Subject: battery robot for small pools

We supply garden and pool shops. Their customers with small family pools want a cordless robotic pool cleaner that they drop in, leave alone and lift out by hand. We expect to sell 20,000 a year.

It has to scrub and vacuum the floor and the walls, down to 3 m of water, for two hours on a charge, travelling at 8 m/min or more. It must keep back sand of 0.2 mm and hold 2 litres of debris, up to 1 kg wet. Emptying it must need no tools.

One person carries it, so we want no more than 8 kg dry. It is stored on a shelf that takes 420 mm long, 470 mm wide and 300 mm high. People pull it over the pool's edge while it is still full of water, so allow for a 200 N lift. The water should then run out by itself.

It lives in chlorinated water and dries in full sun. Sealed parts must meet IP68 at 3 m. A 12 mm test finger must not reach the pump's blades. The battery must stay under 100 Wh, because above that our freight becomes dangerous goods. It must charge from the charger we already stock: 25.2 V, 2.2 A, with a two-pin plug.

We are aiming at a factory cost below 150 euros.

The builder will be a contract maker of household appliances. It has machining, sheet metal, plastics and rubber presses, blow moulding, wire work and electronics assembly in house. Foundries, extruders, platers, foam converters and the usual catalogue suppliers are close by.

## Design

**What the battery allows**

The charger settles the pack: 25.2 V at 4.2 V a cell is six cells in series, 21.6 V nominal. With 4.5 Ah cells that is 97 Wh, just under the freight limit. Two hours then leave 48 W for everything. I plan on 46 W, most of it for the pump.

The other loads are 200 N at the handle, 3 m of water (29 kPa) on anything dry, and the robot's own weight on a wall.

**It must nearly float**

A sealed hull would be simple, but even a small one of 300 x 290 x 130 mm displaces 11.3 l. An 8 kg robot would then be pushed up with about 32 N. So the hull floods, and only one box inside it stays dry, with battery, board and all three motors. One box also means one gasket and one leak test, which suits the cost aim better than three sealed motor housings.

On a wall something must press the robot on. A pump that blows sideways gives nothing there. An axial pump blowing straight up through the top presses the running gear against floor or wall by its reaction. I estimate 8 N of thrust at 250 l/min. Four closed-cell foam floats of about 0.56 l together trim the weight under water to an estimated 2.4 N. The friction needed is then 2.4 / 8 = 0.30. Two floats sit in the nose to lift it at a wall. The battery sits low in a well.

**Tracks, and one ring gear for two jobs**

Four driven wheels would need four motors, or shafts to the rear. A rubber track carries the drive from front wheel to rear, so one gear motor a side is enough, and the speed difference steers. The axles are 204 mm apart. Over the track's fins the robot is 380 mm long.

The motor gives 0.45 N m and 100 rpm at 24 V, so 90 rpm on this pack. Its pinion of 18 teeth drives a ring gear of 80 inside the front wheel through an idler of 22. The ratio is 4.44, which gives 20 rpm and, at the belt's 79.25 mm neutral radius, 10.1 m/min. Of the ideal 2.0 N m at the wheel I count on 1.4 after seals and gears. At the belt's neutral radius that pulls with 17.7 N a side. The roller takes an estimated 0.2 N m, or 0.67 N m at the wheel, which leaves about 9 N a side. Climbing needs 2.4 N in all.

The scrubbing rollers could have their own motor, but that means another shaft seal and more cost. Instead a 24-tooth gear in the same ring turns each roller half at 68 rpm. The rubber fins reach 0.4 mm below the floor line. The halves meet at a centre support.

These gears run wet, so they are moulded acetal, module 1.5. At the 3.5 N m peak the ring's teeth carry 3.5 / 0.060 = 58 N. On the 6.6 mm of face that meshes, the idler's teeth see about 18 MPa. A plate screwed to the tub bears the pinion's outer end and keeps the gears off the wheel's web. Wheels run on HDPE sleeves over moulded posts, because rolling bearings would need sealing and add cost.

**Keeping the box dry**

Each output shaft is 8 mm stainless 316 in two 698 bearings, behind two greased pressure seals rated for 3 bar. An Oldham coupling takes up 0.8 mm between motor and shaft, so moulded and stamped parts can locate the motor. Only the bearing and seal seats are bored after moulding.

The box is PC-ABS. At 3 m its cover carries 0.0294 x 114 x 220 = 740 N, so it is ribbed, glass-filled PBT. Sixteen screws squeeze a 3 mm gasket to 2.3 mm, or 23%. The battery stands 4 mm above the floor, over a leak probe.

The pump motor hangs in a tower of the cover. The impeller needs about 0.107 N m with its seals, against 0.125 rated: 30 W at 2,700 rpm. Two heat-conducting silicone rings lead the loss to the wetted wall. At an estimated 9 W they drop about 16 K, and the 3 mm wall behind them about 30 K more.

**Water in, dirt kept, water out**

Water enters a floor slot that narrows upward to 140 x 30 mm, lifts a silicone flap and passes a basket with 180 micron cloth. The basket sits over the tub's conical throat with a 0.1 mm gap. If the pump lifts it by the 0.5 mm of play under the lid, the gap is still below 0.2 mm while it stays centred, but nearly 0.4 mm on one side if it also shifts. A filter bag would be cheaper, but it collapses under suction and is unpleasant to empty. The basket lifts out under a latched lid.

The pump also draws on every seam, so the lid's side gaps are only 0.45 mm and the latch sits in a closed pocket.

Eight 15 x 15 mm holes at the rear drain the hull behind silicone flaps. At 150 mm of head they pass 0.6 x 1,800 mm² x 1.7 m/s, about 1.8 l/s, before the flaps' losses.

**Skins and processes**

At 20,000 a year moulds pay, and they let one piece carry its own posts, ribs and screw bosses. Shell, top panel and lid are ASA for the sun. In ABS the gloss wheel covers and side panels would weather sooner, so they are ASA too, for a little more money and about 7 g, which the trimming of the floats must take up. The tub, basket, pump duct and roller cores are cheaper ABS. Tracks and brushes are compression-moulded EPDM. Flaps and cloth are die-cut. The motor bracket is stamped steel, since it stays dry.

The handle is part of the top panel. Two screws beside it pull on gussets of the shell's front wall. If they alone carry the lift, each takes 100 N over about 9 mm of thread, roughly 1 MPa in shear. The hand's way is at least 109 x 30 mm.

**Leads, assembly and service**

Motor and battery leads stay in the box and end in keyed plugs. Only the two gear motors' plugs are alike, and those are wired alike. Socket, button and mode switch each have a potted lead with an M12 plug that fits only its own bulkhead connector.

The box is built, closed and leak-tested on the bench, then screwed into the tub. The shell comes complete with lid and top panel. Its three leads are plugged in while it hangs over the tub, and six screws from below hold it. Rollers, gears, wheels and tracks follow from outside.

A wheel needs the side panel and that side's two wheel covers off, the track slipped off and one screw undone. The side panel's clips have square hooks, which must be pressed back from inside the hull, so the shell comes off first. The battery comes out through the bracket's window once the board's carrier is unscrewed. The box then needs a new leak test.

**Check against the brief**

- Size: met, 380 x 422 x 268 mm over fins, wheel covers and charging cap. The shelf takes 420 x 470 x 300.
- Mass: met on the estimate of 7.2 kg against 8. The first robot must be weighed.
- Two hours: to be tested. A full new pack gives 97 / 46 = 2.1 h, but the charging line's blocking diode leaves it slightly short of full, and a 5% loss uses up the margin. A MOSFET that blocks without the diode's drop must replace it.
- Speed: met at 21.6 V, 10.1 m/min against 8. With the pack down at 18 V it is 8.4 before slip and the motor's drop under load, so the end of the charge is to be tested.
- Battery: met, 97 Wh against 100. Charger: six cells suit its 25.2 V, but whether its plug fits my keyed two-pin socket isn't shown. I need the plug's drawing from the buyer.
- Debris: met, about 2.3 l, with 1 kg borne by bars under the flap.
- Sand of 0.2 mm: missed while the throat's gap can reach nearly 0.4 mm. The cloth keeps it back, but the basket's lid has 0.2 mm of play at its catch, and the gap at the throat can open further on one side. An estimated fifth of the flow enters by the seams and is not filtered. Silicone lips must close the basket's seat on the throat and its lid; the force to shut them is to be worked out, and a test must show what sand the seams let in. At 0.45 mm the lid's seams can pass it, and then need lips too.
- Emptying without tools: met. Latch, basket and its catch all work by hand.
- Test finger: met. The grille's widest gap is 10.2 mm at its ribs' feet, and the fins below the impeller stand at most 7 mm apart.
- 200 N lift: to be tested. I estimate 25 MPa and 3.5 mm of rise at the handle.
- Draining, IP68 at 3 m and motor temperature: to be tested.
- Chlorinated water and sun: open. The latch spring is 304, which can pit, and must become 316. The acetal latch, PC cap and slider and PP tether need UV-stabilised grades.
- Floor: it drives and brushes there; how well it picks up is to be tested. Walls: to be tested with an empty basket, missed with a sandy one. Another 2 N of sand raises the friction needed to 0.55, and the robot stays on the floor. At 0.30 that load needs 14.7 N of thrust, about 30 x (14.7 / 8)^1.5 = 75 W, which neither the 39 W pump motor nor the pack over two hours can give. So the controller does the walls first, with the basket still empty, and I ask the buyer whether that is enough.
- Cost: not costed, which must be done against the 150 euros before release. One motor a side, rollers on the same drive, plain wheel bearings and a single dry box serve it.

Two more weak spots stay open. The 2.4 N under water is a small difference of large numbers, so the floats must be trimmed on the first robots. A 13 mm strip between the rollers is not brushed, so the controller's lanes must overlap it.

The basket's seals, the MOSFET in place of the charging line's diode, the 316 latch spring and the UV-stabilised grades are not in the model below yet. Next:

1. Draw and test the basket's seals. The release waits for them.
2. Get the buyer's answer on the walls, and the charger plug's drawing. The release waits for both.
3. Enter the MOSFET, the spring and the grades, and cost the robot. The release waits for these too.

design.py (build123d, millimetres) builds the pieces and their assembly, and ends with product, the parts list, where each made piece names the folder of its shop programs. Its other words: bodies: what moves as one, the first standing still; joins: how the copies of a body hold; joints: a tree, each at 0 in the pose drawn; after: joints that move first; holds_by: the pair that keeps a setting, or hand, or load; stops: copies that meet at the end of a range; couples: gears, screws, belts and cables; rolls: how it runs on the floor; springs: their two ends; cables: drawn only; order: each copy with the way it comes from, and how far; show: about six seconds of the product at work; comes_out: pulls right out; along: threaded on before the wire is fixed; limbs: a latch, tab or flap that bends as part of its piece; carries: the load of its use; yearly: how many are made in a year; spec: the ratings, loads, sizes and flows of such a product; drives: what moves each axis; tools: tool points with their payload. Part 1 of 3:

FILE: design.py
import math
from functools import cache

from build123d import *


SIDES = (1, -1)  # left (charging port), right (controls); +X is the front
WALL = 2.5
DRAFT = 1  # degrees
SLOPE = math.tan(math.radians(DRAFT))
FAR = 300  # beyond every piece

# Running gear
AXLE_X, AXLE_Z = 102, 88
TRACK_Y, TRACK_W = 162, 42.5
BELT_R, BELT_T, FIN_H = 80.5, 2.5, 7.5
FINS, FIRST_FIN, LUGS, LUG_H, WHEEL_TEETH = 63, -4, 126, 7.5, 69
ARCH_FROM, ARCH_TO, ARCH_R = 58, 84, 125  # the slack top run leaves the wheel, then flattens
LUG_FROM, COG_H, COG_W, COG_FLANK = 38, 2.8, 4.6, 20  # the lugs guide the belt at its outer edge; low cogs behind them drive it
WHEEL_W, WHEEL_RIM_R, WHEEL_WEB_Z, WHEEL_DISH_Z, WHEEL_BEAD_Z = 42.6, 67.8, 10.2, 16.2, 35
AXLE_D, AXLE_END, SLEEVE_D, AXLE_TAPER = 22, 194, 26, 0.3
WHEEL_HUB_Z, WHEEL_TEETH_W = AXLE_END - TRACK_Y - 0.3, LUG_FROM - 0.5
COVER_R, COVER_LIP_R, COVER_Y, COVER_CROWN, COVER_WALL, PETALS = 76, 77.8, TRACK_Y + WHEEL_W, 6.4, 2.3, 5
COVER_TURNS = {(1, 1): 76, (1, -1): 77, (-1, 1): 92, (-1, -1): 268}  # side and end: where a petal points
PETAL = [(0, 11), (6, 13.5), (13, 23), (20, 40), (18.5, 55), (15, 63.5), (9, 66.2), (0, 66.8)]
PETAL_FLOOR = [(0, 30), (4.5, 31), (10, 35.5), (14.5, 45), (14, 54), (12, 58.8), (7.5, 60.6), (0, 61)]
SLIT = [(0, 22), (0.8, 25), (2, 35), (4.6, 46), (7.2, 56), (7, 60), (4.5, 61.6), (0, 62)]
SLIT_FLOOR = [(0, 39), (0.5, 40), (1.2, 44), (2.6, 49.5), (4, 55), (3.9, 57.2), (2.6, 58), (0, 58.2)]
PANEL_Y, PANEL_H, PANEL_GAP_R, PANEL_CLIP_Z, PANEL_CLIP_W = 205.5, 77, 81.5, 36, 14

# Wet gears inside the front wheels
MODULE, GEAR_W, BACKLASH = 1.5, 8, 0.3
RING_TEETH, PINION_TEETH, TRANSFER_TEETH, BRUSH_TEETH = 80, 18, 22, 24
GEAR_Y, JOURNAL_D, BUSH_D, BUSH_KEY, TRANSFER_POST_D = TRACK_Y + 0.8, 16, 20, 1.3, 10
PLATE_Y, PLATE_T, PLATE_R, PLATE_W, PLATE_SCREWS, PLATE_DOWEL_D, OUTER_JOURNAL_D = GEAR_Y + GEAR_W + 0.4, 3, 41.5, 22, (110, 250), 8.4, 14
PINION_R, PINION_ANGLE, BRUSH_ANGLE = 41, 157, -60
TRANSFER_R, BRUSH_R = (MODULE * (RING_TEETH - z) / 2 for z in (TRANSFER_TEETH, BRUSH_TEETH))
PINION_TO_TRANSFER = MODULE * (PINION_TEETH + TRANSFER_TEETH) / 2
TRANSFER_ANGLE = PINION_ANGLE + math.degrees(math.acos((PINION_R**2 + TRANSFER_R**2 - PINION_TO_TRANSFER**2) / (2 * PINION_R * TRANSFER_R)))


def polar(r, angle, centre=(0, 0)):
    return centre[0] + r * math.cos(math.radians(angle)), centre[1] + r * math.sin(math.radians(angle))


PINION_AT, TRANSFER_AT, ROLLER_AT = (polar(r, a, (AXLE_X, AXLE_Z))
                                     for r, a in ((PINION_R, PINION_ANGLE), (TRANSFER_R, TRANSFER_ANGLE), (BRUSH_R, BRUSH_ANGLE)))

# Rollers
ROLLER_Y, ROLLER_L, ROLLER_R, CORE_R, ROLLER_FINS, ROLLER_HUB_L, HEX_AF = 6.5, 148, 52, 31, 14, 140.5, 11  # the fins wipe the floor
BAY_R = ROLLER_R + 3
ROOF_Z = ROLLER_AT[1] + BAY_R
SUPPORT_SCREWS, SUPPORT_FOOT = (142, 160), 3.8

# Tub
TUB_Y, FLOOR_Z, TUB_R, FLANGE_R, TUB_FRONT, TUB_WALL = 160.5, 13, 78, 82, 170.4, 2.7
JOINT_REAR_Z, JOINT_Z, JOINT_RAMP = 95.4, 136, (-160, -120)
DRAIN_Y, DRAIN_W, DRAIN_TOP, DRAIN_X, DRAIN_SCREW_Y, DRAIN_SCREW_Z = 72, 110, 71.5, -160, 33, 66
COMB_POSTS, COMB_PITCH = 6, 19
INLET_X, INLET_L, INLET_W, THROAT_TOP, THROAT_WALL, THROAT_TAPER = -91, 140, 30, 43, 2.2, 10
GUIDE_Y, GUIDE_TOP, GUIDE_PLAY = 91, 85, 1
SHELL_FIXINGS, SHELL_FIX_Z = [(x, s * 136) for x in (-112, -36, 40) for s in SIDES], 140  # behind the rollers
FIXING_H, LUG_PILOT, LUG_WEB = 16, 2, 2.4
FLOAT_PEGS, FLOAT_X, FLOAT_Y, PEG_D, PEG_H = (-20, 20), 124, 68, 10, 26
SIDE_FLOAT_AT, SIDE_FLOAT_PEGS = (2, 134.5, 80), (-16, 16)

# Shell, top panel and lid
DECK = [(-181, 86), (-180, 136), (-125, 233), (-28, 238.5), (120, 243.5)]  # poles of the side profile
OPENING_Y, OPENING_X, OPENING_R, SEAM_X, SEAM, SHOULDER_R = 146.4, 103.8, 18, -29, 0.45, 2.8  # the pump draws on the seams, so they are narrow
TOP_RIM_Z, SIDE_FIXINGS, HANDLE_FIXINGS = 212, [(x, s * 137) for x in (12, 78) for s in SIDES], [(96, s * 78) for s in SIDES]
HANDLE_SEAT_Z, HANDLE_HEEL, GUSSET_Z, GUSSET_T = 224, 15, 196, 3.6
TOP_FIXINGS = [(*at, TOP_RIM_Z) for at in SIDE_FIXINGS] + [(*at, HANDLE_SEAT_Z) for at in HANDLE_FIXINGS]
LEDGE_Z = HANDLE_SEAT_Z - FIXING_H + 0.3
# Along the ridges: x, top at the middle, at the crest, crest's outer y, foot's y
RIDGES = [(-36, 228.4, 228.4, 91, 101), (-15, 235, 234.8, 88, 99), (8, 242.4, 241, 84, 96), (32, 250, 246.8, 79, 94), (58, 255.6, 251.2, 76, 92),
          (84, 258.4, 253.6, 74, 90), (110, 258.6, 253.8, 72, 88)]
# Along the valley between them: x, floor, floor's y, wall's y at z = 255
VALLEY = [(-36, 224, 71, 143), (-15, 225.6, 68, 107), (8, 225.6, 64, 86), (32, 223.5, 61, 72), (56, 219.5, 60, 65), (80, 215.5, 60, 62)]
# Along the hump under the outlet: x, top, top's y, y at z = 212
HUMP = [(-36, 225.3, 56, 100), (-14, 229, 54, 80), (8, 232.2, 51, 67), (32, 234.8, 48, 61), (54, 236.3, 44, 57), (76, 237, 40, 53)]
HANDLE_X, HANDLE_R, HANDLE_UNDER, TUNNEL_Y, TUNNEL_X, TUNNEL_FLOOR, TUNNEL_MOUTH = 74, 3.5, 248, 57.5, 70, 214, 132
LINER_SCREW, HANDLE_RIBS = (86, 67, 232), (80.4, 86, 92.6)
OUTLET_X, OUTLET_Z, OUTLET_D, OUTLET_TILT, OUTLET_FOOT, OUTLET_SCREW_Y = 17, 239.5, 66, 8, 218, 41
PORT_AT, PORT_Z, PORT_WELL_D, PORT_HOLE_D, CAP_H = (40, 110), 238, 37, 20, 24
PORT_FLATS = 18  # across the socket's barrel, so that it can't turn with the cap
BUTTON_AT, BUTTON_Z, BUTTON_WELL_D, BUTTON_HOLE_D = (47, -108), 232, 33, 22
MODE_AT, MODE_Z, MODE_TRAVEL, MODE_SCREW_Y = (79, -105), 238.5, 12, 17
HINGE_AT, KNUCKLE_R, LID_EDGE_Z, LID_RIM, PIN_D = (-176.3, 100.6), 4.95, 95.7, 7, 3
LID_OPEN, LID_STOP_AT, LID_REST_X, CHEEK_R, CHEEK_END, CHEEK_Y = 100, (-141, 130), -52, 42, -132, OPENING_Y - 0.35
POCKET_X, POCKET_Z, POCKET_Y, LIP_OVERHANG, HOOK_W = -73, 200, (58.5, 43), 3, 14
LATCH_AT, LATCH_TOP, LATCH_LIP, LATCH_SPRING_X, LATCH_HOOK_Y, CATCH_Z = (-41, 216), 226, 220, -35, 26, 203  # pivot, spring and hooks

# Dry box and pump
BOX_X, BOX_Y, BOX_TOP, BOX_SHELF, BOX_FLOOR, BOX_WALL, BOX_FLANGE = (-26, 88), 110, 134, 74, 32, 3, 11.5
BOX_SUMP_X, BOX_SUMP_Y, BOX_CORNER, BILGE = 52, 46, 10, 4  # the battery stands clear of the floor
BATTERY, BATTERY_AT, PAD_SIZE = (66, 80, 46), (13.2, 0, BOX_FLOOR + BOX_WALL + BILGE), (44, 72, 7)
PROBE, PROBE_AT = (12, 20, 2), (-10, 29, BOX_FLOOR + BOX_WALL)
BOX_FIXINGS, BOX_FIX_Z = [(x, s * 88) for x in (-6, 46) for s in SIDES], 62
RIM_OFF = 7.5
RIM_SCREWS = [(x, s * y) for s in SIDES for x, y in (
    *[(x, y) for x in (BOX_X[0] - RIM_OFF, BOX_X[1] + RIM_OFF) for y in (22.5, 67.5)], *[(x, BOX_Y + RIM_OFF) for x in (8, 42)],
    *[polar(BOX_CORNER + RIM_OFF, a, (x, BOX_Y - BOX_CORNER)) for a, x in ((135, BOX_X[0] + BOX_CORNER), (45, BOX_X[1] - BOX_CORNER))])]
GASKET_W, GASKET_H, GROOVE_W, GROOVE_DEPTH = 2.2, 3, 3.4, 2.3
BRACKET_Z, BRACKET_T, BRACKET_X, BRACKET_WING, BRACKET_SCREWS = 88, 1.5, (-14, 42, 46, 68), 77, [(x, s * 70) for x in (-5, 32) for s in SIDES]
CARRIER_Z, MOTOR_Y, MOTOR_SCREW_ANGLES = BRACKET_Z + BRACKET_T, 80, (30, 150, 210)
BOARD_AT, BOARD_SIZE, BOARD_T, BOARD_HOLES = (14, 0, CARRIER_Z + 8), (54, 124), 1.6, [(x, s * 57) for x in (-22, 22) for s in SIDES]
HUB_Y, HUB_L, DOG_W, DOG_H, COUPLING_D, DISC_L, COUPLING_PLAY = 89, 7, 4, 3.4, 15, 8.5, 0.5  # Oldham coupling
DISC_Y = HUB_Y + HUB_L + COUPLING_PLAY
SHAFT_D, SHAFT_Y, SHAFT_END, CROSS_PIN_Y = 8, DISC_Y + DISC_L + COUPLING_PLAY - DOG_H, 149.5, 144.5
BEARING_D, BEARING_W, BEARING_SEAT_D, SEAL_TRACK_D = 19, 6, SHAFT_D + 0.005, SHAFT_D - 0.02  # the seat of the two 698s is k5
SEAL_D, SEAL_W, SEAL_Y, SEAT_END, SEAT_GRIP = 22, 7, BOX_Y + 2 * BEARING_W + 0.3, 137.5, 0.02
COVER_TOP, TOWER_D, TOWER_TOP, PUMP_FACE, PUMP_SCREW_R, PUMP_SEAL_TOP = BOX_TOP + 3, 66, 169, 156, 24.5, 184
IMPELLER_Z, IMPELLER_D, IMPELLER_H, BLADES = 189, 62, 18, 3
DUCT_Z, DUCT_LEG_R, DUCT_FOOT, DUCT_LEGS = 186, 44, 149, (0, 120, 240)
GUARD_FINS, GUARD_R, PUMP_D = 24, 27.5, 42
HEAT_RING_D, HEAT_RING_T, HEAT_RING_Z = (TOWER_D - 2 * BOX_WALL + 0.6, PUMP_D - 0.8), 8, BOX_TOP + 0.5
BULKHEADS, VALVE_AT, GLAND_D = {"Charge": (22, 74), "Button": (-6, -74), "Mode": (22, -74)}, (-6, 74), 12

# Filter basket
BASKET_X, BASKET_Z, BASKET_L, BASKET_W, BASKET_H, BASKET_WALL, BASKET_DRAFT = INLET_X, 20, 232, 98, 128, 2, 2.5
BASKET_STEP, FLAP_PEGS, FLAP_PEG_X, FLAP_PEG_D, INLET_FLAP_T, MESH_T = THROAT_TOP + 3 - BASKET_Z, (-50, 0, 50), 16.3, 3, 1.5, 0.5
SEAT_WINDOWS, SEAT_BAR, SEAT_GAP = 4, 3, 0.1  # the gap round the throat is finer than the mesh
BASKET_ROWS, BASKET_COLUMNS, BASKET_WINDOW = ((12, 62), (69, 119)), (-78, -26, 26, 78), 45
END_COLUMNS, END_WINDOW, MESH_Z = (-18.5, 18.5), 30, 65
BASKET_HINGE_X, BASKET_HINGE_Y, BASKET_KNUCKLE_R, BASKET_KNUCKLE_L, BASKET_OPEN = BASKET_W / 2 + 6, 96, 3.4, 9, 240
CATCH_X, CATCH_DROP, CATCH_W, CATCH_BITE, CATCH_OPEN = BASKET_W / 2 + 1.4, 17, 16, 1, 5
MESH_SIZES = {"side": (208, 114), "end": (74, 114), "top": (82, 212)}

# Thread-forming screws: pilot, clearance and boss
PILOT, CLEAR, BOSS = 2.8, 3.9, 7.4  # ST3.5
PILOT_S, CLEAR_S, BOSS_S = 2.3, 3.2, 6.2  # ST2.9

# Spur gear motor, 37 mm
GM_D, GM_GEARS, GM_CAN, GM_CAN_L, GM_OFF, GM_RING, GM_ENCODER = 37, 24, 34.5, 30.8, 7, 31, 13
GM_SHAFT, GM_FLAT, GM_SHAFT_L, GM_FLAT_L, GM_BOSS, GM_BOSS_H = 6, 5.5, 21, 12, 12, 6

UP, DOWN = (Align.CENTER, Align.CENTER, Align.MIN), (Align.CENTER, Align.CENTER, Align.MAX)


# Shapes that many pieces use
def spun(*points):
    """An outline (r, z) revolved about Z."""
    with BuildPart() as body:
        with BuildSketch(Plane.XZ):
            Polygon(*points, align=None)
        revolve(axis=Axis.Z)
    return body.part


def across(face, y0=-FAR, y1=FAR):
    """A side outline (x, z), or a sketch, extruded along Y."""
    with BuildPart() as body:
        with BuildSketch(Plane.XZ.offset(-y0)):
            Polygon(*face, align=None) if isinstance(face, list) else add(face)
        extrude(amount=y1 - y0, dir=(0, 1, 0))
    return body.part


def along(points, x0=-FAR, x1=FAR):
    """An end outline (y, z) extruded along X."""
    with BuildPart() as body:
        with BuildSketch(Plane.YZ.offset(x0)):
            Polygon(*points, align=None)
        extrude(amount=x1 - x0, dir=(1, 0, 0))
    return body.part


def block(x0, x1, y0, y1, z0, z1):
    return Solid.make_box(abs(x1 - x0), abs(y1 - y0), abs(z1 - z0), Plane((min(x0, x1), min(y0, y1), min(z0, z1))))


def post(x, y, z0, z1, d, draft=0.6):
    """A round boss or hole, d across at z0, narrowing toward z1."""
    end = d / 2 - abs(z1 - z0) * math.tan(math.radians(draft))
    return Pos(x, y) * spun((0, z0), (d / 2, z0), (end, z1), (0, z1))


def tray(x0, x1, y0, y1, z0, z1, r=0, draft=DRAFT):
    """A rectangle with round corners at z0, narrowing toward z1."""
    with BuildPart() as body:
        with BuildSketch(Plane(((x0 + x1) / 2, (y0 + y1) / 2, z0), (1, 0, 0), (0, 0, math.copysign(1, z1 - z0)))):
            RectangleRounded(abs(x1 - x0), abs(y1 - y0), r) if r else Rectangle(abs(x1 - x0), abs(y1 - y0))
        extrude(amount=abs(z1 - z0), taper=draft)
    return body.part


def tapered(*levels):
    """Straight walls between polygons, each given as (z, corners)."""
    return Solid.make_loft([Wire.make_polygon([(x, y, z) for x, y in corners]) for z, corners in levels], ruled=True)


def mirrored(half):
    """A half outline that starts on the middle line, completed."""
    return [(-a, b) for a, b in reversed(half) if a] + half


def shifted(points, by):
    """An open line moved to its right by a wall's thickness."""
    ways = [(Vector(*b) - Vector(*a)).normalized() for a, b in zip(points, points[1:])]
    normals = [Vector(w.Y, -w.X) for w in (ways[0], *ways, ways[-1])]
    return [tuple(Vector(*p) + (m + n) * (by / (1 + m.dot(n))))[:2] for p, m, n in zip(points, normals, normals[1:])]


def blended(points, blends):
    """A closed section whose corners are blended over the given lengths."""
    points, edges = [Vector(p) for p in points], []
    ends = [[p + (q - p).normalized() * b for q in (points[i - 1], points[(i + 1) % len(points)])] for i, (p, b) in enumerate(zip(points, blends))]
    for i, (p, b) in enumerate(zip(points, blends)):
        if b:
            edges.append(Edge.make_bezier(ends[i][0], p, ends[i][1]))
        edges.append(Edge.make_line(ends[i][1], ends[(i + 1) % len(points)][0]))
    return Wire(edges)


def outward(side, x, y, z, turn=0):
    """The place of a piece whose Z points out of that side, its X turned from the front toward the top."""
    way = polar(1, turn)
    return Location(Plane((x, side * y, z), (way[0], 0, way[1]), (0, side, 0)))


def gear_outline(teeth, tip=1.0, root=1.25, play=BACKLASH / 2):
    """20 degree involute teeth, the first on +X."""
    pitch_r, pressure = MODULE * teeth / 2, math.radians(20)
    base_r, tip_r, root_r = pitch_r * math.cos(pressure), pitch_r + tip * MODULE, pitch_r - root * MODULE
    involute = lambda r: math.tan(a := math.acos(min(base_r / r, 1))) - a
    half = lambda r: math.degrees((math.pi * MODULE / 2 - play) / (2 * pitch_r) + involute(pitch_r) - involute(r))
    radii = (root_r, pitch_r, tip_r)
    with BuildSketch() as outline:
        with BuildLine():
            for k in range(teeth):
                rise, fall, after = ([polar(r, 360 * n / teeth + way * half(r)) for r in radii] for n, way in ((k, -1), (k, 1), (k + 1, -1)))
                ThreePointArc(*rise)
                Line(rise[2], fall[2])
                ThreePointArc(*fall[::-1])
                Line(fall[0], after[0])
        make_face()
    return outline.sketch


# The skin. Each form is the outside, or with "off" the room so far inside it.
def deck_at(t, off=0):
    """A point of the side profile and its outward normal."""
    poles = [Vector(x, 0, z) for x, z in DECK]
    while len(poles) > 2:
        poles = [a + (b - a) * t for a, b in zip(poles, poles[1:])]
    way = (poles[1] - poles[0]).normalized()
    normal = Vector(-way.Z, 0, way.X)
    return poles[0] + (poles[1] - poles[0]) * t - normal * off, normal


def deck_height(x, off=0):
    low, high = 0, 1
    for _ in range(30):
        mid = (low + high) / 2
        low, high = (mid, high) if deck_at(mid, off)[0].X < x else (low, mid)
    return deck_at(low, off)[0].Z


def deck_outline(off):
    line = [(p.X, p.Z) for p, _ in (deck_at(k / 16, off) for k in range(17))]
    with BuildSketch() as outline:
        with BuildLine():
            Spline(*line)
            Polyline(line[-1], (200, line[-1][1]), (200, line[0][1]), line[0])
        make_face()
    return outline.sketch


def shell_front(z):
    return TUB_FRONT + 0.6 - 0.235 * (z - JOINT_Z) - 0.00345 * (z - JOINT_Z) ** 2


def shell_side(z):
    flare = (1 + math.tanh((166 - z) / 10)) / 2  # the shoulder beside the track
    return 149.6 + 0.022 * (242 - z) + 8 * flare


@cache
def shell_form(off):
    sections = []
    for z in range(86, 255, 7):
        x, y = (f(z) - off * math.hypot(1, f(z + 0.5) - f(z - 0.5)) for f in (shell_front, shell_side))
        corner = 9 + 12 * ((z - JOINT_Z) / 106) ** 2 - off
        sections.append(blended([(-200, -y, z), (x, -y, z), (x, y, z), (-200, y, z)], (0, corner * 1.15, corner * 1.15, 0)))
    with BuildSketch() as profile:
        add(deck_outline(off))
        with Locations((-AXLE_X, AXLE_Z)):
            Circle(FLANGE_R - off)  # the arch beside the lid
    with BuildPart() as form:
        add(Solid.make_loft(sections))
        add(across(profile.sketch), mode=Mode.INTERSECT)
        if not off:
            fillet(form.edges().filter_by(lambda e: min(v.Z for v in e.vertices()) > 140 and max(v.Z for v in e.vertices()) > 240), SHOULDER_R)
    return form.part


def under_joint():
    """All that lies below the joint of tub and shell."""
    return across([(-FAR, -FAR), (FAR, -FAR), (FAR, JOINT_Z), (JOINT_RAMP[1], JOINT_Z), (JOINT_RAMP[0], JOINT_REAR_Z), (-FAR, JOINT_REAR_Z)])


def opening():
    """In the shell, for lid and top panel. Below their rims, the tall webs of the lugs stand into it with draft."""
    knees = [(x, math.copysign(1, y), min(TOP_RIM_Z, deck_height(x, LID_RIM))) for x, y in SHELL_FIXINGS]
    webs = [along([(s * OPENING_Y, z), (s * (OPENING_Y - (z - JOINT_Z) * SLOPE * 0.6), JOINT_Z), (s * TUB_Y, JOINT_Z), (s * TUB_Y, z)], x - 8, x + 8)
            for x, s, z in knees]
    return tray(-FAR, OPENING_X, -OPENING_Y, OPENING_Y, 270, 80, OPENING_R, 0) - webs


def before_front():
    """All in front of the band where tub and shell meet, which leans back both ways from their joint."""
    return across([(TUB_FRONT - 0.6, JOINT_Z - 35), (TUB_FRONT, JOINT_Z), (TUB_FRONT - 0.1, JOINT_Z + 6), (200, JOINT_Z + 6), (200, JOINT_Z - 35)])


def shell_lugs():
    """x, y, underside and top of the bosses inside the shell."""
    return [(x, y, SHELL_FIX_Z, SHELL_FIX_Z + FIXING_H) for x, y in SHELL_FIXINGS] + \
        [(x, y, z - FIXING_H, z - 0.3) for x, y, z in TOP_FIXINGS]


def shell_webs():
    """Likewise the webs on the side walls that carry these bosses, stop the open lid and bear the shut one."""
    rest = deck_height(LID_REST_X - LUG_WEB / 2, LID_RIM) - 0.03
    return [(x, y, z0 + LUG_PILOT, z1) for x, y, z0, z1 in shell_lugs() if (x, y) not in HANDLE_FIXINGS] + \
        [(x, s * (OPENING_Y - 5.4), z, z + 12) for x, z in (LID_STOP_AT, (LID_REST_X, rest - 12)) for s in SIDES]


def make_shell():
    inside = shell_form(WALL / 2)
    with BuildPart() as ribs:
        for x, y, z0, _ in shell_webs():
            s = math.copysign(1, y)
            half = LUG_WEB / 2 - 0.15 + (245 - z0) * SLOPE / 2
            add(tray(x - half, x + half, s * (OPENING_Y - 4), s * 165, 245, z0, draft=0.5))
        for s in SIDES:  # cheeks of the lid's hinge
            add(across([(-190, JOINT_REAR_Z), (-169, JOINT_REAR_Z), (-169, 110), (-160, 150), (-190, 150)], *sorted((s * 140, s * 152)))
                & along([(s * (OPENING_Y + a), z) for a, z in ((0.7, 90), (2.9, 90), (3.6, 155), (0.02, 155))]))
            add(across([(OPENING_X + 0.1, 245), (OPENING_X + 0.4, 228), (122, 210), (140, 210), (140, 245)])
                & along([(s * (TUNNEL_Y + a), z) for a, z in ((-0.05, 246), (2.2, 246), (1.85, 208), (0.3, 208))]))  # cheeks of the handle's mouth
        for x, y in HANDLE_FIXINGS:  # gussets from the handle's screws to the front wall and the sill
            add(tray(x, 150, y - GUSSET_T / 2, y + GUSSET_T / 2, 245, GUSSET_Z, draft=0.5))
        add(tray(TUNNEL_MOUTH + 0.2, TUNNEL_MOUTH + 3.2, -100, 100, 220, 191, draft=0.55))  # sill under the mouth
        add(inside, mode=Mode.INTERSECT)
    with BuildPart() as shell:
        add(shell_form(0))
        add(shell_form(WALL), mode=Mode.SUBTRACT)
        add(ribs.part)
        add(under_joint(), mode=Mode.SUBTRACT)
        add([opening(), before_front()], mode=Mode.SUBTRACT)
        add(tray(90, TUNNEL_MOUTH, 0.1 - TUNNEL_Y, TUNNEL_Y - 0.1, 270, 190, 4, 0), mode=Mode.SUBTRACT)  # mouth of the handle
        for x, y, z0, z1 in shell_webs():
            add(tray(x - LUG_WEB / 2, x + LUG_WEB / 2, y, math.copysign(OPENING_Y + 0.6, y), z0, z1, draft=0.6))
        for x, y in HANDLE_FIXINGS:
            add(tray(x - HANDLE_HEEL, OPENING_X + 0.3, y - GUSSET_T / 2, y + GUSSET_T / 2, LEDGE_Z, HANDLE_SEAT_Z - 0.3, draft=0.6))
        for x, y, z0, z1 in shell_lugs():
            add(post(x, y, z0, z1, BOSS + (0.4 if z0 == SHELL_FIX_Z else 1)))
            add(post(x, y, z1, z0, PILOT + 0.1 if z0 == SHELL_FIX_Z else CLEAR + 0.2, 0.5), mode=Mode.SUBTRACT)
        with Locations(*[outward(s, HINGE_AT[0], 152, HINGE_AT[1]) for s in SIDES]):
            Cylinder(PIN_D / 2, 20, mode=Mode.SUBTRACT)
    return shell.part


def lofted_rows(rows, half_section, blends, off, close_z):
    """A body along X under or over a mirrored line across it."""
    sections = []
    for row in rows:
        line = shifted(mirrored(half_section(*row)), off)
        corners = [*line, (line[-1][0], close_z), (line[0][0], close_z)]
        sections.append(blended([(row[0], y, z) for y, z in corners], (*blends[::-1], *blends, 0, 0)))
    return Solid.make_loft(sections)


def top_wells(off):
    """The wells of charging port and button, and the recess of the mode slider."""
    (x, y), (mx, my) = PORT_AT, MODE_AT
    return [post(x, y, 260, PORT_Z - off, PORT_WELL_D + 2 * off + 2, 3), post(*BUTTON_AT, 260, BUTTON_Z - off, BUTTON_WELL_D + 2 * off + 3, 5),
            tray(mx - 15 - off, mx + 15 + off, my - 26.5 - off, my + 26.5 + off, 260, MODE_Z - off, 7 + off, 3)]


@cache
def top_form(off):
    ridges = lofted_rows(RIDGES, lambda x, top, crest, crest_y,
                         foot_y: [(crest_y * 0.42, top), (crest_y, crest), (foot_y, deck_height(x)), (155, deck_height(x))], (14, 3, 4, 0), off, 190)
    valley = lofted_rows(VALLEY, lambda x, floor, y, wall_y: [(y, floor), (wall_y + (wall_y - y) * 10 / (255 - floor), 265)], (1.5, 0), off, 275)
    hump = lofted_rows(HUMP, lambda x, top, y, foot_y: [(y, top), (foot_y, 212)], (2, 0), off, 205)
    hump &= across(shifted([(-60, 262), (31, 262), (73, 209)], off) + [(73, 195), (-60, 195)])
    valley &= across(shifted([(HANDLE_X + 1, 280), (HANDLE_X - 2, 205)], -off) + [(-60, 205), (-60, 280)])
    half = OPENING_Y - off
    with BuildPart() as form:
        add(ridges)
        add(across(shifted([(SEAM_X + 0.05, 185), (SEAM_X + 0.85, 275), (89, 275), (109, 229), (109, 185)],
                           off)), mode=Mode.INTERSECT)
        if not off:
            fillet(form.edges().filter_by(lambda e: e.bounding_box().min.X > 90 and e.bounding_box().min.Z > 240), HANDLE_R)
        add(tray(-60, OPENING_X - off, -half, half, 195, 270, OPENING_R - off, 0.55), mode=Mode.INTERSECT)
        add(valley - hump, mode=Mode.SUBTRACT)
        if not off:
            fillet(form.edges().filter_by(lambda e: all(abs(v.X - HANDLE_X) < 1 and v.Z > 250 for v in e.vertices())), HANDLE_R)
        add(top_wells(off), mode=Mode.SUBTRACT)
    return form.part


def tunnel():
    room = tray(TUNNEL_X, 140, -TUNNEL_Y - 0.7, TUNNEL_Y + 0.7, 195, HANDLE_UNDER, draft=0.6)
    return room.fillet(3, room.faces().sort_by(Axis.Z)[-1].edges().filter_by(Axis.X))


def under_top_rim():
    """All that lies below the top panel's rim, which dips to close the latch's pocket and is notched for the hooks and the shell's gussets."""
    foot = POCKET_Z - WALL - 1
    apron = along(mirrored([(POCKET_Y[0] + 4, foot), (POCKET_Y[0] + 12, TOP_RIM_Z), (POCKET_Y[0] + 12, TOP_RIM_Z + 1)]), -FAR, SEAM_X + 10)
    catch = across([(-FAR, 190), (-FAR, CATCH_Z), (SEAM_X + 0.6, CATCH_Z), (SEAM_X + 10.6, CATCH_Z + 11.5),
                    (SEAM_X + 10.6, 190)])  # square to the latch's pivot
    notches = [catch & tray(-FAR, 0, s * LATCH_HOOK_Y - HOOK_W / 2 - 0.7, s * LATCH_HOOK_Y + HOOK_W / 2 + 0.7, foot - 1, 216) for s in SIDES]
    half = GUSSET_T / 2 + 0.5
    ledges = [tray(x, OPENING_X + 3, y - half, y + half, TOP_RIM_Z - 1, HANDLE_SEAT_Z - 0.3) for x, y in HANDLE_FIXINGS]
    return block(-FAR, FAR, -FAR, FAR, 100, TOP_RIM_Z) - (apron - notches) + ledges


def top_bosses():
    """x, y, underside, outer diameter and pilot of the bosses under the top panel."""
    return [*[(x, y, z - 0.3, BOSS, PILOT) for x, y, z in TOP_FIXINGS],
            *[(OUTLET_X, s * OUTLET_SCREW_Y, OUTLET_FOOT + WALL, BOSS_S, PILOT_S) for s in SIDES],
            *[(LINER_SCREW[0], s * LINER_SCREW[1], LINER_SCREW[2], BOSS_S, PILOT_S) for s in SIDES],
            *[(MODE_AT[0], MODE_AT[1] + s * MODE_SCREW_Y, MODE_Z - 10.5, BOSS_S, PILOT_S) for s in SIDES]]


def make_top_panel():
    with BuildPart() as bosses:
        for x, y, z, d, _ in top_bosses():
            add(post(x, y, z, 260, d - 0.6, -0.55))
        add([tray(x - 1.25, x + 1.25, -88, 88, 260, LINER_SCREW[2] + 2, draft=0.55) - tunnel() for x in HANDLE_RIBS])
        for x, y in HANDLE_FIXINGS:  # webs tie these bosses to ribs and skirt, and their heels bear on the shell's gussets
            add(tray(x - HANDLE_HEEL - 0.5, OPENING_X + 2, y - 1.4, y + 1.4, 260, HANDLE_SEAT_Z - 0.3, draft=0.5))
        for x, y in SIDE_FIXINGS:
            add(tray(x - 1.25, x + 1.25, y, math.copysign(OPENING_Y + 2, y), 260, TOP_RIM_Z, draft=0.5))
        add(top_form(WALL / 2), mode=Mode.INTERSECT)
    with BuildPart() as pilots:
        for x, y, z, _, d in top_bosses():
            add(post(x, y, z, 260, d + 0.1, 0.5))
        add(top_form(WALL - 0.5), mode=Mode.INTERSECT)
    with BuildPart() as panel:
        add(top_form(0))
        add(top_form(WALL), mode=Mode.SUBTRACT)
        add([under_top_rim(), tunnel()], mode=Mode.SUBTRACT)
        add(bosses.part)
        add(pilots.part, mode=Mode.SUBTRACT)
        with Locations((0, 0, 235)):
            for at, d in (((OUTLET_X, 0), OUTLET_D + 0.8), (BUTTON_AT, BUTTON_HOLE_D + 0.3)):
                with Locations(at):
                    Cylinder(d / 2, 24, mode=Mode.SUBTRACT)
            with Locations(MODE_AT):
                Box(7, MODE_TRAVEL + 7, 20, mode=Mode.SUBTRACT)  # for the switch's lever
        with BuildSketch(Plane.XY.offset(PORT_Z)):  # for the socket's M20 barrel with its two flats
            with Locations(PORT_AT):
                Circle((PORT_HOLE_D + 0.3) / 2)
                Rectangle(PORT_FLATS + 0.3, PORT_WELL_D, mode=Mode.INTERSECT)
        extrude(amount=2 * WALL, both=True, mode=Mode.SUBTRACT)
    return panel.part


def lid_pocket(off):
    front, rear = (y + off for y in POCKET_Y)
    outline = lambda z, g: (z, [(POCKET_X - off - g, -rear - g), (-47, -front - g), (0, -front - g), (0, front + g), (-47, front + g),
                                (POCKET_X - off - g, rear + g)])
    return tapered(outline(POCKET_Z - off, -0.6), outline(240, 0.8))


def hook_troughs(off):
    """Closed ways in the pocket's floor, in which the latch's hooks swing."""
    line = shifted([(LATCH_AT[0] + 0.6, POCKET_Z + 1), (LATCH_AT[0] + 0.8, 195.4), (-33.2, 195.4), (SEAM_X + 1, 198.3), (0, 198.3)], off)
    half = HOOK_W / 2 + 0.6 + off
    return [across([*line, (0, POCKET_Z + 1)]) & tray(-60, 1, s * LATCH_HOOK_Y - half, s * LATCH_HOOK_Y + half, POCKET_Z + 1, 190) for s in SIDES]


@cache
def lid_form(off):
    sections = []
    for k in range(19):
        t = 0.01 + 0.04 * k
        point, normal = deck_at(t)
        run = min(max((0.69 - t) / 0.52, 0), 1)  # from the seam to where the valley fades
        depth, crest = 5.3 * math.cos(math.pi / 2 * run**2) ** 2, 83 + 16 * (0.69 - t) / 0.52
        half = [(52, -0.72 * depth), (crest - 13 + 6 * run**2, -depth), (crest, 0), (OPENING_Y - SEAM, 0), (OPENING_Y + 0.1, -20)]
        line = shifted(mirrored(half), off)
        line[0], line[-1] = (line[0][0], line[0][1] - off), (line[-1][0], line[-1][1] - off)
        sections.append(blended([point + normal * h + Vector(0, y, 0) for y, h in line], (0, 0, 2.5, 1.5, 5, 5, 1.5, 2.5, 0, 0)))
    with BuildPart() as form:
        add(Solid.make_loft(sections))
    return form.part


def outside_cheek(s, y):
    """From the drafted inner face of the lid's cheek out to y."""
    return along([(s * a, z) for a, z in ((CHEEK_Y - 3.6, 180), (y, 180), (y, 45), (CHEEK_Y - 2.25, 45))])


def lid_cheek(s):
    """A sector about the hinge under a thickened rim, with the finger that meets the shell's stop when the lid is open."""
    when_open = lambda r, angle: polar(r, angle - LID_OPEN, HINGE_AT)
    root, tip = (when_open(r, math.degrees(math.asin((LID_STOP_AT[1] - HINGE_AT[1]) / r))) for r in (CHEEK_R, CHEEK_R + 8))
    top = polar(CHEEK_R, 90, HINGE_AT)
    with BuildSketch() as outline:
        with BuildLine():
            Polyline(root, tip, when_open(CHEEK_R + 4, 23), (HINGE_AT[0] + 1, LID_EDGE_Z), (-190, LID_EDGE_Z), top)
            RadiusArc(top, root, CHEEK_R)
        make_face()
    gusset = [(-190, 125), (-160, 125), (LID_STOP_AT[0] - 2.5, LID_STOP_AT[1] + 16), (CHEEK_END, deck_height(CHEEK_END, LID_RIM + 0.5)),
              (CHEEK_END, 200), (-190, 200)]
    rim = across(gusset)
    return ((across(outline.sketch) + rim) & outside_cheek(s, CHEEK_Y)) - (block(-FAR, 0, -FAR, FAR, 90, FAR) - across(deck_outline(WALL / 2)))


def behind_knuckle():
    """The lid's lower edge is round about the hinge, so that its gap stays small."""
    with BuildSketch() as corner:
        with Locations(HINGE_AT):
            Rectangle(10, 10, align=(Align.MAX, Align.MAX))
            Circle(KNUCKLE_R, mode=Mode.SUBTRACT)
    return across(corner.sketch)


def make_lid():
    with BuildPart() as ribs:  # they hold the basket down against the pump's pull
        for y in (-108, 108):
            add(tray(-140, -112, y - 1.05, y + 1.05, 200, BASKET_Z + BASKET_H + BASKET_WALL + 0.5, draft=0.55))
        add(across(deck_outline(WALL / 2)), mode=Mode.INTERSECT)
    with BuildPart() as pocket:
        add(lid_pocket(WALL))
        add(across(deck_outline(4.6)), mode=Mode.INTERSECT)
    with BuildPart() as lid:
        add(lid_form(0))
        add(lid_form(WALL), mode=Mode.SUBTRACT)
        add(across(deck_outline(LID_RIM)), mode=Mode.SUBTRACT)
        add([pocket.part, *hook_troughs(2.2)])
        add(tray(LATCH_SPRING_X - 1, LATCH_SPRING_X + 1, -POCKET_Y[0], POCKET_Y[0], POCKET_Z - 1, POCKET_Z - 16))  # bears the spring
        add([lid_pocket(0), *hook_troughs(0)], mode=Mode.SUBTRACT)
        add(block(-FAR, SEAM_X - 0.05, -FAR, FAR, LID_EDGE_Z, FAR), mode=Mode.INTERSECT)
        add([ribs.part, *[lid_cheek(s) for s in SIDES]])
        add(behind_knuckle(), mode=Mode.SUBTRACT)
        add(post(LATCH_SPRING_X, 0, POCKET_Z - 1, POCKET_Z + 4, 3.8, 2))  # spring seat
        with Locations(outward(1, HINGE_AT[0], 0, HINGE_AT[1])):
            with Locations((0, 0, OPENING_Y), (0, 0, -OPENING_Y)):
                Cylinder(PIN_D / 2 + 0.12, 8, mode=Mode.SUBTRACT)
        with Locations(outward(1, LATCH_AT[0], 0, LATCH_AT[1])):
            Cylinder(PIN_D / 2 - 0.03, 2 * POCKET_Y[0] + 10, mode=Mode.SUBTRACT)
    return lid.part


def latch_form(inset, z0, z1, off=0):
    """The latch's plan, so far inside its lip at z0 and narrowing toward z1; off lowers its top and front."""
    half, rear = POCKET_Y[0] - 1 - inset, -59.5 + inset
    with BuildPart() as form:
        with BuildSketch(Plane.XY.offset(z0)) as plan:
            with BuildLine():
                Polyline((rear + 4, 16 - half), (-46, -half), (0, -half), (0, half), (-46, half), (rear + 4, half - 16))
                ThreePointArc((rear + 4, half - 16), (rear, 0), (rear + 4, 16 - half))
            make_face()
            fillet(plan.vertices().filter_by(lambda v: v.X < -40), 10 - inset)
        extrude(amount=abs(z1 - z0), dir=(0, 0, math.copysign(1, z1 - z0)), taper=0.7)
        add(across(shifted([(-70, LATCH_TOP - 1.6), (-31.6, LATCH_TOP + 0.2), (-31, 190)], off) + [(-70, 190)]), mode=Mode.INTERSECT)
    return form.part


def under_latch():
    """Below the latch's skirt, which stands on the pocket's floor at the rear and is cut up toward the front."""
    return across([(-90, POCKET_Z), (-50, POCKET_Z), (-44, 211), (0, 211), (0, 150), (-90, 150)])


def spring_window():
    """In the latch's front wall."""
    return tray(-40, -25, -5, 5, 205, LATCH_TOP - 2.2)


BARB = [polar(18.7, angle, LATCH_AT) for angle in (-34, -42, -50)]  # round the pivot, so that a pull on the lid doesn't open it
BARB_NOSE = (BARB[0][0] + 1, BARB[0][1] - 0.7)


def make_latch():
    with BuildPart() as latch:
        add(latch_form(0, LATCH_LIP, 230))  # finger lip
        fillet(latch.edges().filter_by(lambda e: e.bounding_box().min.Z > LATCH_TOP - 4 and e.center().X < -33), 2.5)
        add(latch_form(LIP_OVERHANG, LATCH_LIP, POCKET_Z))
        add([latch_form(LIP_OVERHANG + 2, POCKET_Z, 230, 2.2), under_latch()], mode=Mode.SUBTRACT)
        for s in SIDES:  # hooks
            y, half = s * LATCH_HOOK_Y, HOOK_W / 2
            hook = across([(-33.5, 212), (-33.3, CATCH_Z - 3.7), (-27.8, CATCH_Z - 3.7), BARB_NOSE, *BARB, (-31.1, BARB[-1][1]), (-31.3, 212)])
            add(hook & along([(y - half, 213), (y - half + 0.2, 199), (y + half - 0.2, 199), (y + half, 213)]))
        add(spring_window(), mode=Mode.SUBTRACT)
        add(post(LATCH_SPRING_X, 0, LATCH_TOP - 1, LATCH_TOP - 6, 3.8, 2))  # spring seat
        with Locations(outward(1, LATCH_AT[0], 0, LATCH_AT[1])):
            Cylinder(PIN_D / 2 + 0.12, 130, mode=Mode.SUBTRACT)
    return latch.part


def liner_bore(off=0):
    """The hand's way under the handle; it widens toward the rear."""
    section = lambda x, g: blended([(x, y, z) for y, z in mirrored([(TUNNEL_Y - 2.05 - g + off, TUNNEL_FLOOR + g - off),
        (TUNNEL_Y - 2.05 - g + off, HANDLE_UNDER - 2.08 - g + off)])], (2 + off / 2,) * 4)
    return Solid.make_loft([section(TUNNEL_X - 10, 0), section(TUNNEL_MOUTH + 10, 0.8)], ruled=True)


LINER_REAR = [(TUNNEL_X + 0.25, 205), (TUNNEL_X + 0.25, 240), (TUNNEL_X + 5, 250)]


def liner_outline():
    nose = TUNNEL_MOUTH - 0.25
    plan = [(x, y) for y, x in mirrored([(TUNNEL_Y - 3.5, nose), (TUNNEL_Y + 3, nose - 6.5), (TUNNEL_Y + 3, 0)])]  # clears the mouth's corners
    side = [*LINER_REAR, (98, 250), (TUNNEL_MOUTH - 8, TUNNEL_FLOOR + 3), (nose, TUNNEL_FLOOR + 1), (nose, 205)]
    return across(side) & tapered((200, plan), (260, plan))


def make_handle_liner():
    x, y, z = LINER_SCREW
    with BuildPart() as liner:
        add(liner_bore(2.2))
        add(liner_outline(), mode=Mode.INTERSECT)
        for s in SIDES:  # ears
            add(across([(x - 6, z - 2.55), (x + 6, z - 2.42), (x + 6, z - 0.08), (x - 6, z + 0.05)])
                & tapered(*[(h, [(x - 6, s * 56), (x + 6, s * 56), (x + 6, s * (y + 4.6)), (x - 6, s * (y + 5))]) for h in (z - 3, z + 1)]))
            add(post(x, s * y, z - 3, z + 1, CLEAR_S, 0), mode=Mode.SUBTRACT)
        add(liner_bore(), mode=Mode.SUBTRACT)
    return liner.part


GRILLE_RIB_Z = OUTLET_Z - OUTLET_FOOT - 12


def make_outlet_grille():
    r, top = OUTLET_D / 2, OUTLET_Z - OUTLET_FOOT
    ring = lambda mid: spun((mid - 1.15, GRILLE_RIB_Z), (mid + 1.15, GRILLE_RIB_Z), (mid + 0.9, top + 6), (mid - 0.9, top + 6))
    with BuildPart() as grille:
        add([spun((r - 2.65, 0), (r + 0.25, 0), (r - 0.05, top + 6), (r - 2.6, top + 6), (r - 2.8, GRILLE_RIB_Z)), ring(21), ring(8.5)])
        with PolarLocations(0, 6):
            add(tray(8.5, r - 1.5, -1.1, 1.1, GRILLE_RIB_Z, top + 6, draft=0.8))
        add(tray(-1.1, 1.1, -8.5, 8.5, GRILLE_RIB_Z, GRILLE_RIB_Z + 4, draft=0.8))  # keeps a finger out of the middle
        with Locations(Location((0, 0, top), (0, -OUTLET_TILT, 0))):
            Box(100, 100, 20, align=UP, mode=Mode.SUBTRACT)
        fillet(grille.faces().sort_by(SortBy.AREA).filter_by(lambda f: f.normal_at().Z > 0.9)[-1].outer_wire().edges(), 2)
        with BuildSketch():  # ears
            SlotCenterToCenter(2 * OUTLET_SCREW_Y, 10, rotation=90)
            Circle(r - 1, mode=Mode.SUBTRACT)
            with Locations((0, OUTLET_SCREW_Y), (0, -OUTLET_SCREW_Y)):
                Circle(CLEAR_S / 2, mode=Mode.SUBTRACT)
        extrude(amount=WALL)
    return grille.part


CAP_THREAD_L, CAP_BORE_L, CAP_CORE_R, CAP_SEAL_D, CAP_SEAL_T = 9.5, 12, 11.25, (21, 12), 2.5


def make_port_cap():
    """It screws on the socket's M24 x 1.5 barrel."""
    with BuildPart() as cap:
        add(spun((12, 0), (14.8, 0), (14.6, 12), (12.9, 13.5), (12.7, CAP_H - 1), (11.7, CAP_H), (2, CAP_H), (2, CAP_H + 1.3), (2.24, CAP_H + 1.6),
                 (1.6, CAP_H + 3), (0, CAP_H + 3), (0, CAP_H - 2), (10.3, CAP_H - 2), (10.5, CAP_BORE_L + 0.45), (CAP_CORE_R, CAP_BORE_L),
                 (CAP_CORE_R, CAP_THREAD_L), (12, CAP_THREAD_L)))
        with PolarLocations(14.5, 20):
            add(post(0, 0, 0, 12, 2.2, 1))  # grip ribs
        with PolarLocations(12.5, 8):
            add(post(0, 0, 12.5, CAP_H - 1, 2.8, 1))
    return cap.part


def make_cap_seal():
    """The socket's rim squeezes it by a fifth when the cap is down on its tether."""
    with BuildPart() as seal:
        with BuildSketch():
            Circle(CAP_SEAL_D[0] / 2)
            Circle(CAP_SEAL_D[1] / 2, mode=Mode.SUBTRACT)
        extrude(amount=CAP_SEAL_T)
    return seal.part


TETHER_T, TETHER_LEG = 1, 18


def tether_eye(d, hole):
    """One end of the cap's strap, flat, with its leg toward +Y."""
    with BuildSketch() as eye:
        Circle(d / 2)
        with Locations((0, TETHER_LEG / 2)):
            Rectangle(6, TETHER_LEG)
        Circle(hole / 2, mode=Mode.SUBTRACT)
    return eye.sketch


TETHER_EYES = ((31, 22.4), (11, 4.1))  # the large one winds down the socket's thread into its neck
TETHER_R = (CAP_H + 0.2) / 2


def make_cap_tether():
    with BuildPart() as tether:
        extrude(tether_eye(*TETHER_EYES[0]), amount=TETHER_T)
        extrude(Pos(0, 0, 2 * TETHER_R + TETHER_T) * tether_eye(*TETHER_EYES[1]), amount=TETHER_T)
        with BuildSketch(Plane.YZ):
            with Locations((TETHER_LEG, TETHER_R + TETHER_T)):
                Circle(TETHER_R + TETHER_T)
                Circle(TETHER_R, mode=Mode.SUBTRACT)
                Rectangle(40, 40, align=(Align.MAX, Align.CENTER), mode=Mode.SUBTRACT)
        extrude(amount=3, both=True)
    return tether.part


def make_mode_slider():
    with BuildPart() as slider:
        add(tray(-11.5, 11.5, -17.5, 17.5, 0, 11, 5, 2))
        fillet(slider.faces().sort_by(Axis.Z)[-1].edges(), 2.2)
        add(tray(-9.5, 9.5, -15.5, 15.5, 0, 9, 3, 2), mode=Mode.SUBTRACT)
        add(tray(-4, 4, -4, 4, 9.5, 0.5, 1))  # socket for the lever
        add(tray(-2.52, 2.52, -2.52, 2.52, 0, 9, draft=0.55), mode=Mode.SUBTRACT)
    return slider.part


# Tub
def flank(y, z0, z1, lean):
    """All between two walls that stand at +-y at z1, and further out by lean degrees toward z0."""
    return along(mirrored([(y + (z1 - z0) * math.tan(math.radians(lean)), z0), (y, z1)]))


def rear_arc(r, top):
    """The tub's rear, which follows the wheel and then rises with draft, closed toward the front."""
    foot, knee = polar(r, 270, (-AXLE_X, AXLE_Z)), polar(r, 182, (-AXLE_X, AXLE_Z))
    with BuildSketch() as outline:
        with BuildLine():
            RadiusArc(foot, knee, r)
            Polyline(knee, (knee[0] - (top - knee[1]) * 0.035, top), (200, top), (200, foot[1]), foot)
        make_face()
    return outline.sketch

def roller_bay(off):
    r = BAY_R + off
    knee = polar(r, 178, ROLLER_AT)
    with BuildSketch() as outline:
        with BuildLine():
            RadiusArc(knee, (ROLLER_AT[0], ROOF_Z + off), r)
            Polyline((ROLLER_AT[0], ROOF_Z + off), (200, ROOF_Z + off), (200, 0), (knee[0] - knee[1] * 0.035, 0), knee)
        make_face()
    return across(outline.sketch)


def drain_pocket(s, off):
    return tray(-200, DRAIN_X + off + (DRAIN_TOP - 10) * SLOPE, s * DRAIN_Y - DRAIN_W / 2 - 1 - off,
                s * DRAIN_Y + DRAIN_W / 2 + 1 + off, 10, DRAIN_TOP + off)


def tub_columns():
    return [(x, y, SHELL_FIX_Z) for x, y in SHELL_FIXINGS] + [(x, y, BOX_FIX_Z) for x, y in BOX_FIXINGS]


@cache
def tub_form(off):
    top = JOINT_Z + 10
    with BuildPart() as form:
        add(across(rear_arc(FLANGE_R - off, top)))
        add(flank(OPENING_Y + off, 0, top, 0.55) - across(rear_arc(TUB_R - off, top + 1)), mode=Mode.SUBTRACT)
        add(tray(-FAR, TUB_FRONT + 0.2 - off, off * 0.85 - TUB_Y, TUB_Y - off * 0.85, top, FLOOR_Z + off, 11 - off,
                 0.55 * bool(off)), mode=Mode.INTERSECT)
        add(roller_bay(off) if off else roller_bay(0) & flank(TUB_Y - 3.1, 0, ROOF_Z + 1, 0.55), mode=Mode.SUBTRACT)
        add([drain_pocket(s, off) for s in SIDES], mode=Mode.SUBTRACT)
        for x, y, z in tub_columns():  # hollow columns, screwed from below
            add(post(x, y, z - TUB_WALL + off, 0, 10 + 2 * off * 0.9, -0.8), mode=Mode.SUBTRACT)
    return form.part


def axle_post():
    length = AXLE_END - TUB_Y
    r = AXLE_D / 2
    with BuildPart() as axle:
        add(spun((r, 0), (r - AXLE_TAPER, length), (r - 2.1, length), (r - 2.1 - AXLE_TAPER, 0)))
        add(spun((1.45, 0), (4.3, 0), (4, length), (1.75, length)))
        with PolarLocations(0, 4):
            add(tray(3, r - 1.5, -0.95, 0.95, 0, length - 0.4, draft=0.5))
    return axle.part


def plate_screws():
    return [polar(PLATE_R, angle, (AXLE_X, AXLE_Z)) for angle in PLATE_SCREWS]


def side_holes():
    """Through the tub's side walls, from outside: bushes and the side panel's clips."""
    keyed = post(0, 0, 0, -7, BUSH_D + 0.22, 0) + block(-BUSH_D / 2 - BUSH_KEY - 0.15, 0, -1.6, 1.6, -7, 0)
    return [outward(s, x, TUB_Y + 1, z) * keyed for s in SIDES for x, z in (PINION_AT, ROLLER_AT)] + \
        [block(-PANEL_CLIP_W / 2, PANEL_CLIP_W / 2, s * (TUB_Y - 6), s * (TUB_Y + 1), AXLE_Z + k * (PANEL_CLIP_Z - 1.3),
               AXLE_Z + k * (PANEL_CLIP_Z + 1.2)) for s in SIDES for k in SIDES]


def drain_holes():
    """Through the seats of the drain flaps."""
    return [block(DRAIN_X - 1, DRAIN_X + 6, s * DRAIN_Y + (k - 1.5) * COMB_PITCH - 7.5, s * DRAIN_Y + (k - 1.5) * COMB_PITCH + 7.5, 43, 58)
            for s in SIDES for k in range(4)] + \
        [Pos(DRAIN_X, s * DRAIN_Y + k * DRAIN_SCREW_Y, DRAIN_SCREW_Z) * Rot(0, 90, 0) * post(0, 0, -1, 6, CLEAR_S + 0.1, 0)
         for s in SIDES for k in SIDES]


def inlet(off, z0, z1):
    """The throat's bore, or a face so far outside it: a cone that centres the basket, with a narrow gap."""
    off += (THROAT_TOP - z0) * math.tan(math.radians(THROAT_TAPER))
    return tray(INLET_X - INLET_W / 2 - off, INLET_X + INLET_W / 2 + off, -INLET_L / 2 - off, INLET_L / 2 + off, z0, z1, 5 + off, THROAT_TAPER)


def basket_guides():
    """Six ribs whose slopes lead the basket on to the throat from 12 mm off."""
    floor = FLOOR_Z + TUB_WALL - 0.5
    x, y = (basket_wall(size, THROAT_TOP - BASKET_Z) + GUIDE_PLAY for size in (BASKET_W, BASKET_L))
    ramp = lambda foot, lead, back: [(foot - 0.5, floor), (foot, THROAT_TOP), (foot + lead, GUIDE_TOP), (back, GUIDE_TOP), (back + 1, floor)]
    blade = lambda x0, x1, y0, y1: tray(x0, x1, y0, y1, floor, GUIDE_TOP, draft=0.5)
    ribs = []
    for s in SIDES:
        ribs += [across([(BASKET_X + way * a, z) for a, z in ramp(x, lead, back)]) & blade(-FAR, 0, s * GUIDE_Y - 1.2, s * GUIDE_Y + 1.2)
                 for way, lead, back in ((1, 12, x + 16), (-1, 20, x + 24))]
        ribs.append(along([(s * a, z) for a, z in ramp(y, 17, TUB_Y - 2)]) & blade(BASKET_X - 1.2, BASKET_X + 1.2, -FAR, FAR))
    return [rib & tub_form(TUB_WALL / 2) for rib in ribs]


def float_rib(s, x):
    """On floor and side wall; a side float stands on it, pressed over its flat peg."""
    (_, y, z), half, floor = SIDE_FLOAT_AT, PEG_D / 2, FLOOR_Z + TUB_WALL - 0.5
    side = [(y - half - 5, floor), (y - half - 4, z), (y - half, z), (y - half + 0.3, z + PEG_H - 2), (y - half + 1.5, z + PEG_H),
            (y + half - 1.5, z + PEG_H), (y + half - 0.3, z + PEG_H - 2), (y + half, z), (TUB_Y - 2, z), (TUB_Y - 2, floor)]
    return along([(s * a, b) for a, b in side]) & tray(x - 1.4, x + 1.4, -FAR, FAR, floor, z + PEG_H, draft=0.5)


BUMPER_AT, BUMPER_R, BUMPER_W = (-176.5, 78), 8, 5


def make_tub():
    floor, roof, seat = FLOOR_Z + TUB_WALL, ROOF_Z + TUB_WALL, PLATE_Y - TUB_Y
    with BuildPart() as columns:
        for x, y, z in tub_columns():
            add(post(x, y, z + 1.5, JOINT_Z - 1, 14.8, -0.8) if z > JOINT_Z else post(x, y, z + 1.5, z - 1, 14.8, -0.8))
            add(post(x, y, z - TUB_WALL, 0, 10, -0.8), mode=Mode.SUBTRACT)
    with BuildPart() as tub:
        add(tub_form(0))
        add(tub_form(TUB_WALL), mode=Mode.SUBTRACT)
        add(under_joint(), mode=Mode.INTERSECT)
        add(across([(120, FLOOR_Z), (146, 24), (160, 48), (161, ROOF_Z), (200, ROOF_Z), (200, 0),
                    (120, 0)]), mode=Mode.SUBTRACT)  # nose of the side plates
        add(before_front(), mode=Mode.SUBTRACT)
        add(columns.part)
        for x, y, z in tub_columns():  # pilot for the boss, and the screw's hole
            add([post(x, y, z, z + 2, BOSS + 0.8, -15), post(x, y, z - 4, z + 1, CLEAR, 0)], mode=Mode.SUBTRACT)
        add(inlet(THROAT_WALL, floor - 1, THROAT_TOP))  # throat
        add(inlet(0, FLOOR_Z - 1, THROAT_TOP + 1), mode=Mode.SUBTRACT)
        for s in SIDES:  # rails under the basket
            add(tray(-124, -50, s * (GUIDE_Y + 5), s * (GUIDE_Y + 6.8), floor - 0.5, BASKET_Z))
        add(basket_guides())
        for y in (FLOAT_Y * s + k for s in SIDES for k in FLOAT_PEGS):
            add(post(FLOAT_X, y, roof - 1, roof + PEG_H, PEG_D))
            add(post(FLOAT_X, y, roof + PEG_H, roof, 6.2), mode=Mode.SUBTRACT)
        add([float_rib(s, SIDE_FLOAT_AT[0] + x) for s in SIDES for x in SIDE_FLOAT_PEGS])
        for x in SUPPORT_SCREWS:
            add(post(x, 0, roof - 1, ROOF_Z + 14, BOSS))
            add(post(x, 0, ROOF_Z, ROOF_Z + 12, PILOT + 0.1), mode=Mode.SUBTRACT)
        bumper = Pos(BUMPER_AT[0], 0, BUMPER_AT[1]) * Rot(90, 0, 0) * Cylinder(BUMPER_R, 2 * BUMPER_W, mode=Mode.PRIVATE)
        add((bumper & Rot(0, -90, 0) * tray(60, 100, -BUMPER_W / 2, BUMPER_W / 2, 176, 190)) - across(rear_arc(TUB_R - 1, JOINT_Z)))
        for s in SIDES:
            with Locations(*[outward(s, x, TUB_Y, AXLE_Z) for x in (AXLE_X, -AXLE_X)]):
                add(axle_post())
            add(tray(-AXLE_X - 1.6, -AXLE_X + 1.6, s * (TUB_Y - 10), s * (TUB_Y - 0.6), floor - 0.5, AXLE_Z + 32, draft=0.55))  # rib behind the post
            with Locations(outward(s, TRANSFER_AT[0], TUB_Y, TRANSFER_AT[1])):
                r, dowel = TRANSFER_POST_D / 2, PLATE_DOWEL_D / 2  # its tip locates the gear plate
                add(spun((r, 0), (r - 0.1, seat), (dowel, seat), (dowel - 0.03, seat + PLATE_T - 0.4), (dowel - 0.4, seat + PLATE_T),
                         (2.7, seat + PLATE_T), (2.55, 0)))
            with Locations(*[outward(s, x, TUB_Y, z) for x, z in plate_screws()]):
                add(spun((PILOT_S / 2 - 0.05, 0), (BOSS_S / 2 + 0.3, 0), (BOSS_S / 2 + 0.15, seat), (PILOT_S / 2 + 0.06, seat)))
            with Locations(outward(s, 0, TUB_Y, AXLE_Z)):
                add(spun((6, 0), (5.9, 5), (5.2, 6), (4.1, 6), (4, 0)))  # spigot for the side panel
        add(side_holes() + drain_holes(), mode=Mode.SUBTRACT)
    return tub.part


FLAP_T, FLAP_SQUEEZED, FLAP_HOLE_D, COMB_BACK = 1.5, 1.3, 6, 4.5


def comb_hollows():
    """The posts are open toward the flap."""
    return [along([(-26.5, -1), (-7.8, -1), (-8.05, 14.2), (-26.4, 6)]) & tray(x - 1.7, x + 1.7, -40, 0, -1, 16)
            for x in ((k - (COMB_POSTS - 1) / 2) * COMB_PITCH for k in range(COMB_POSTS))]
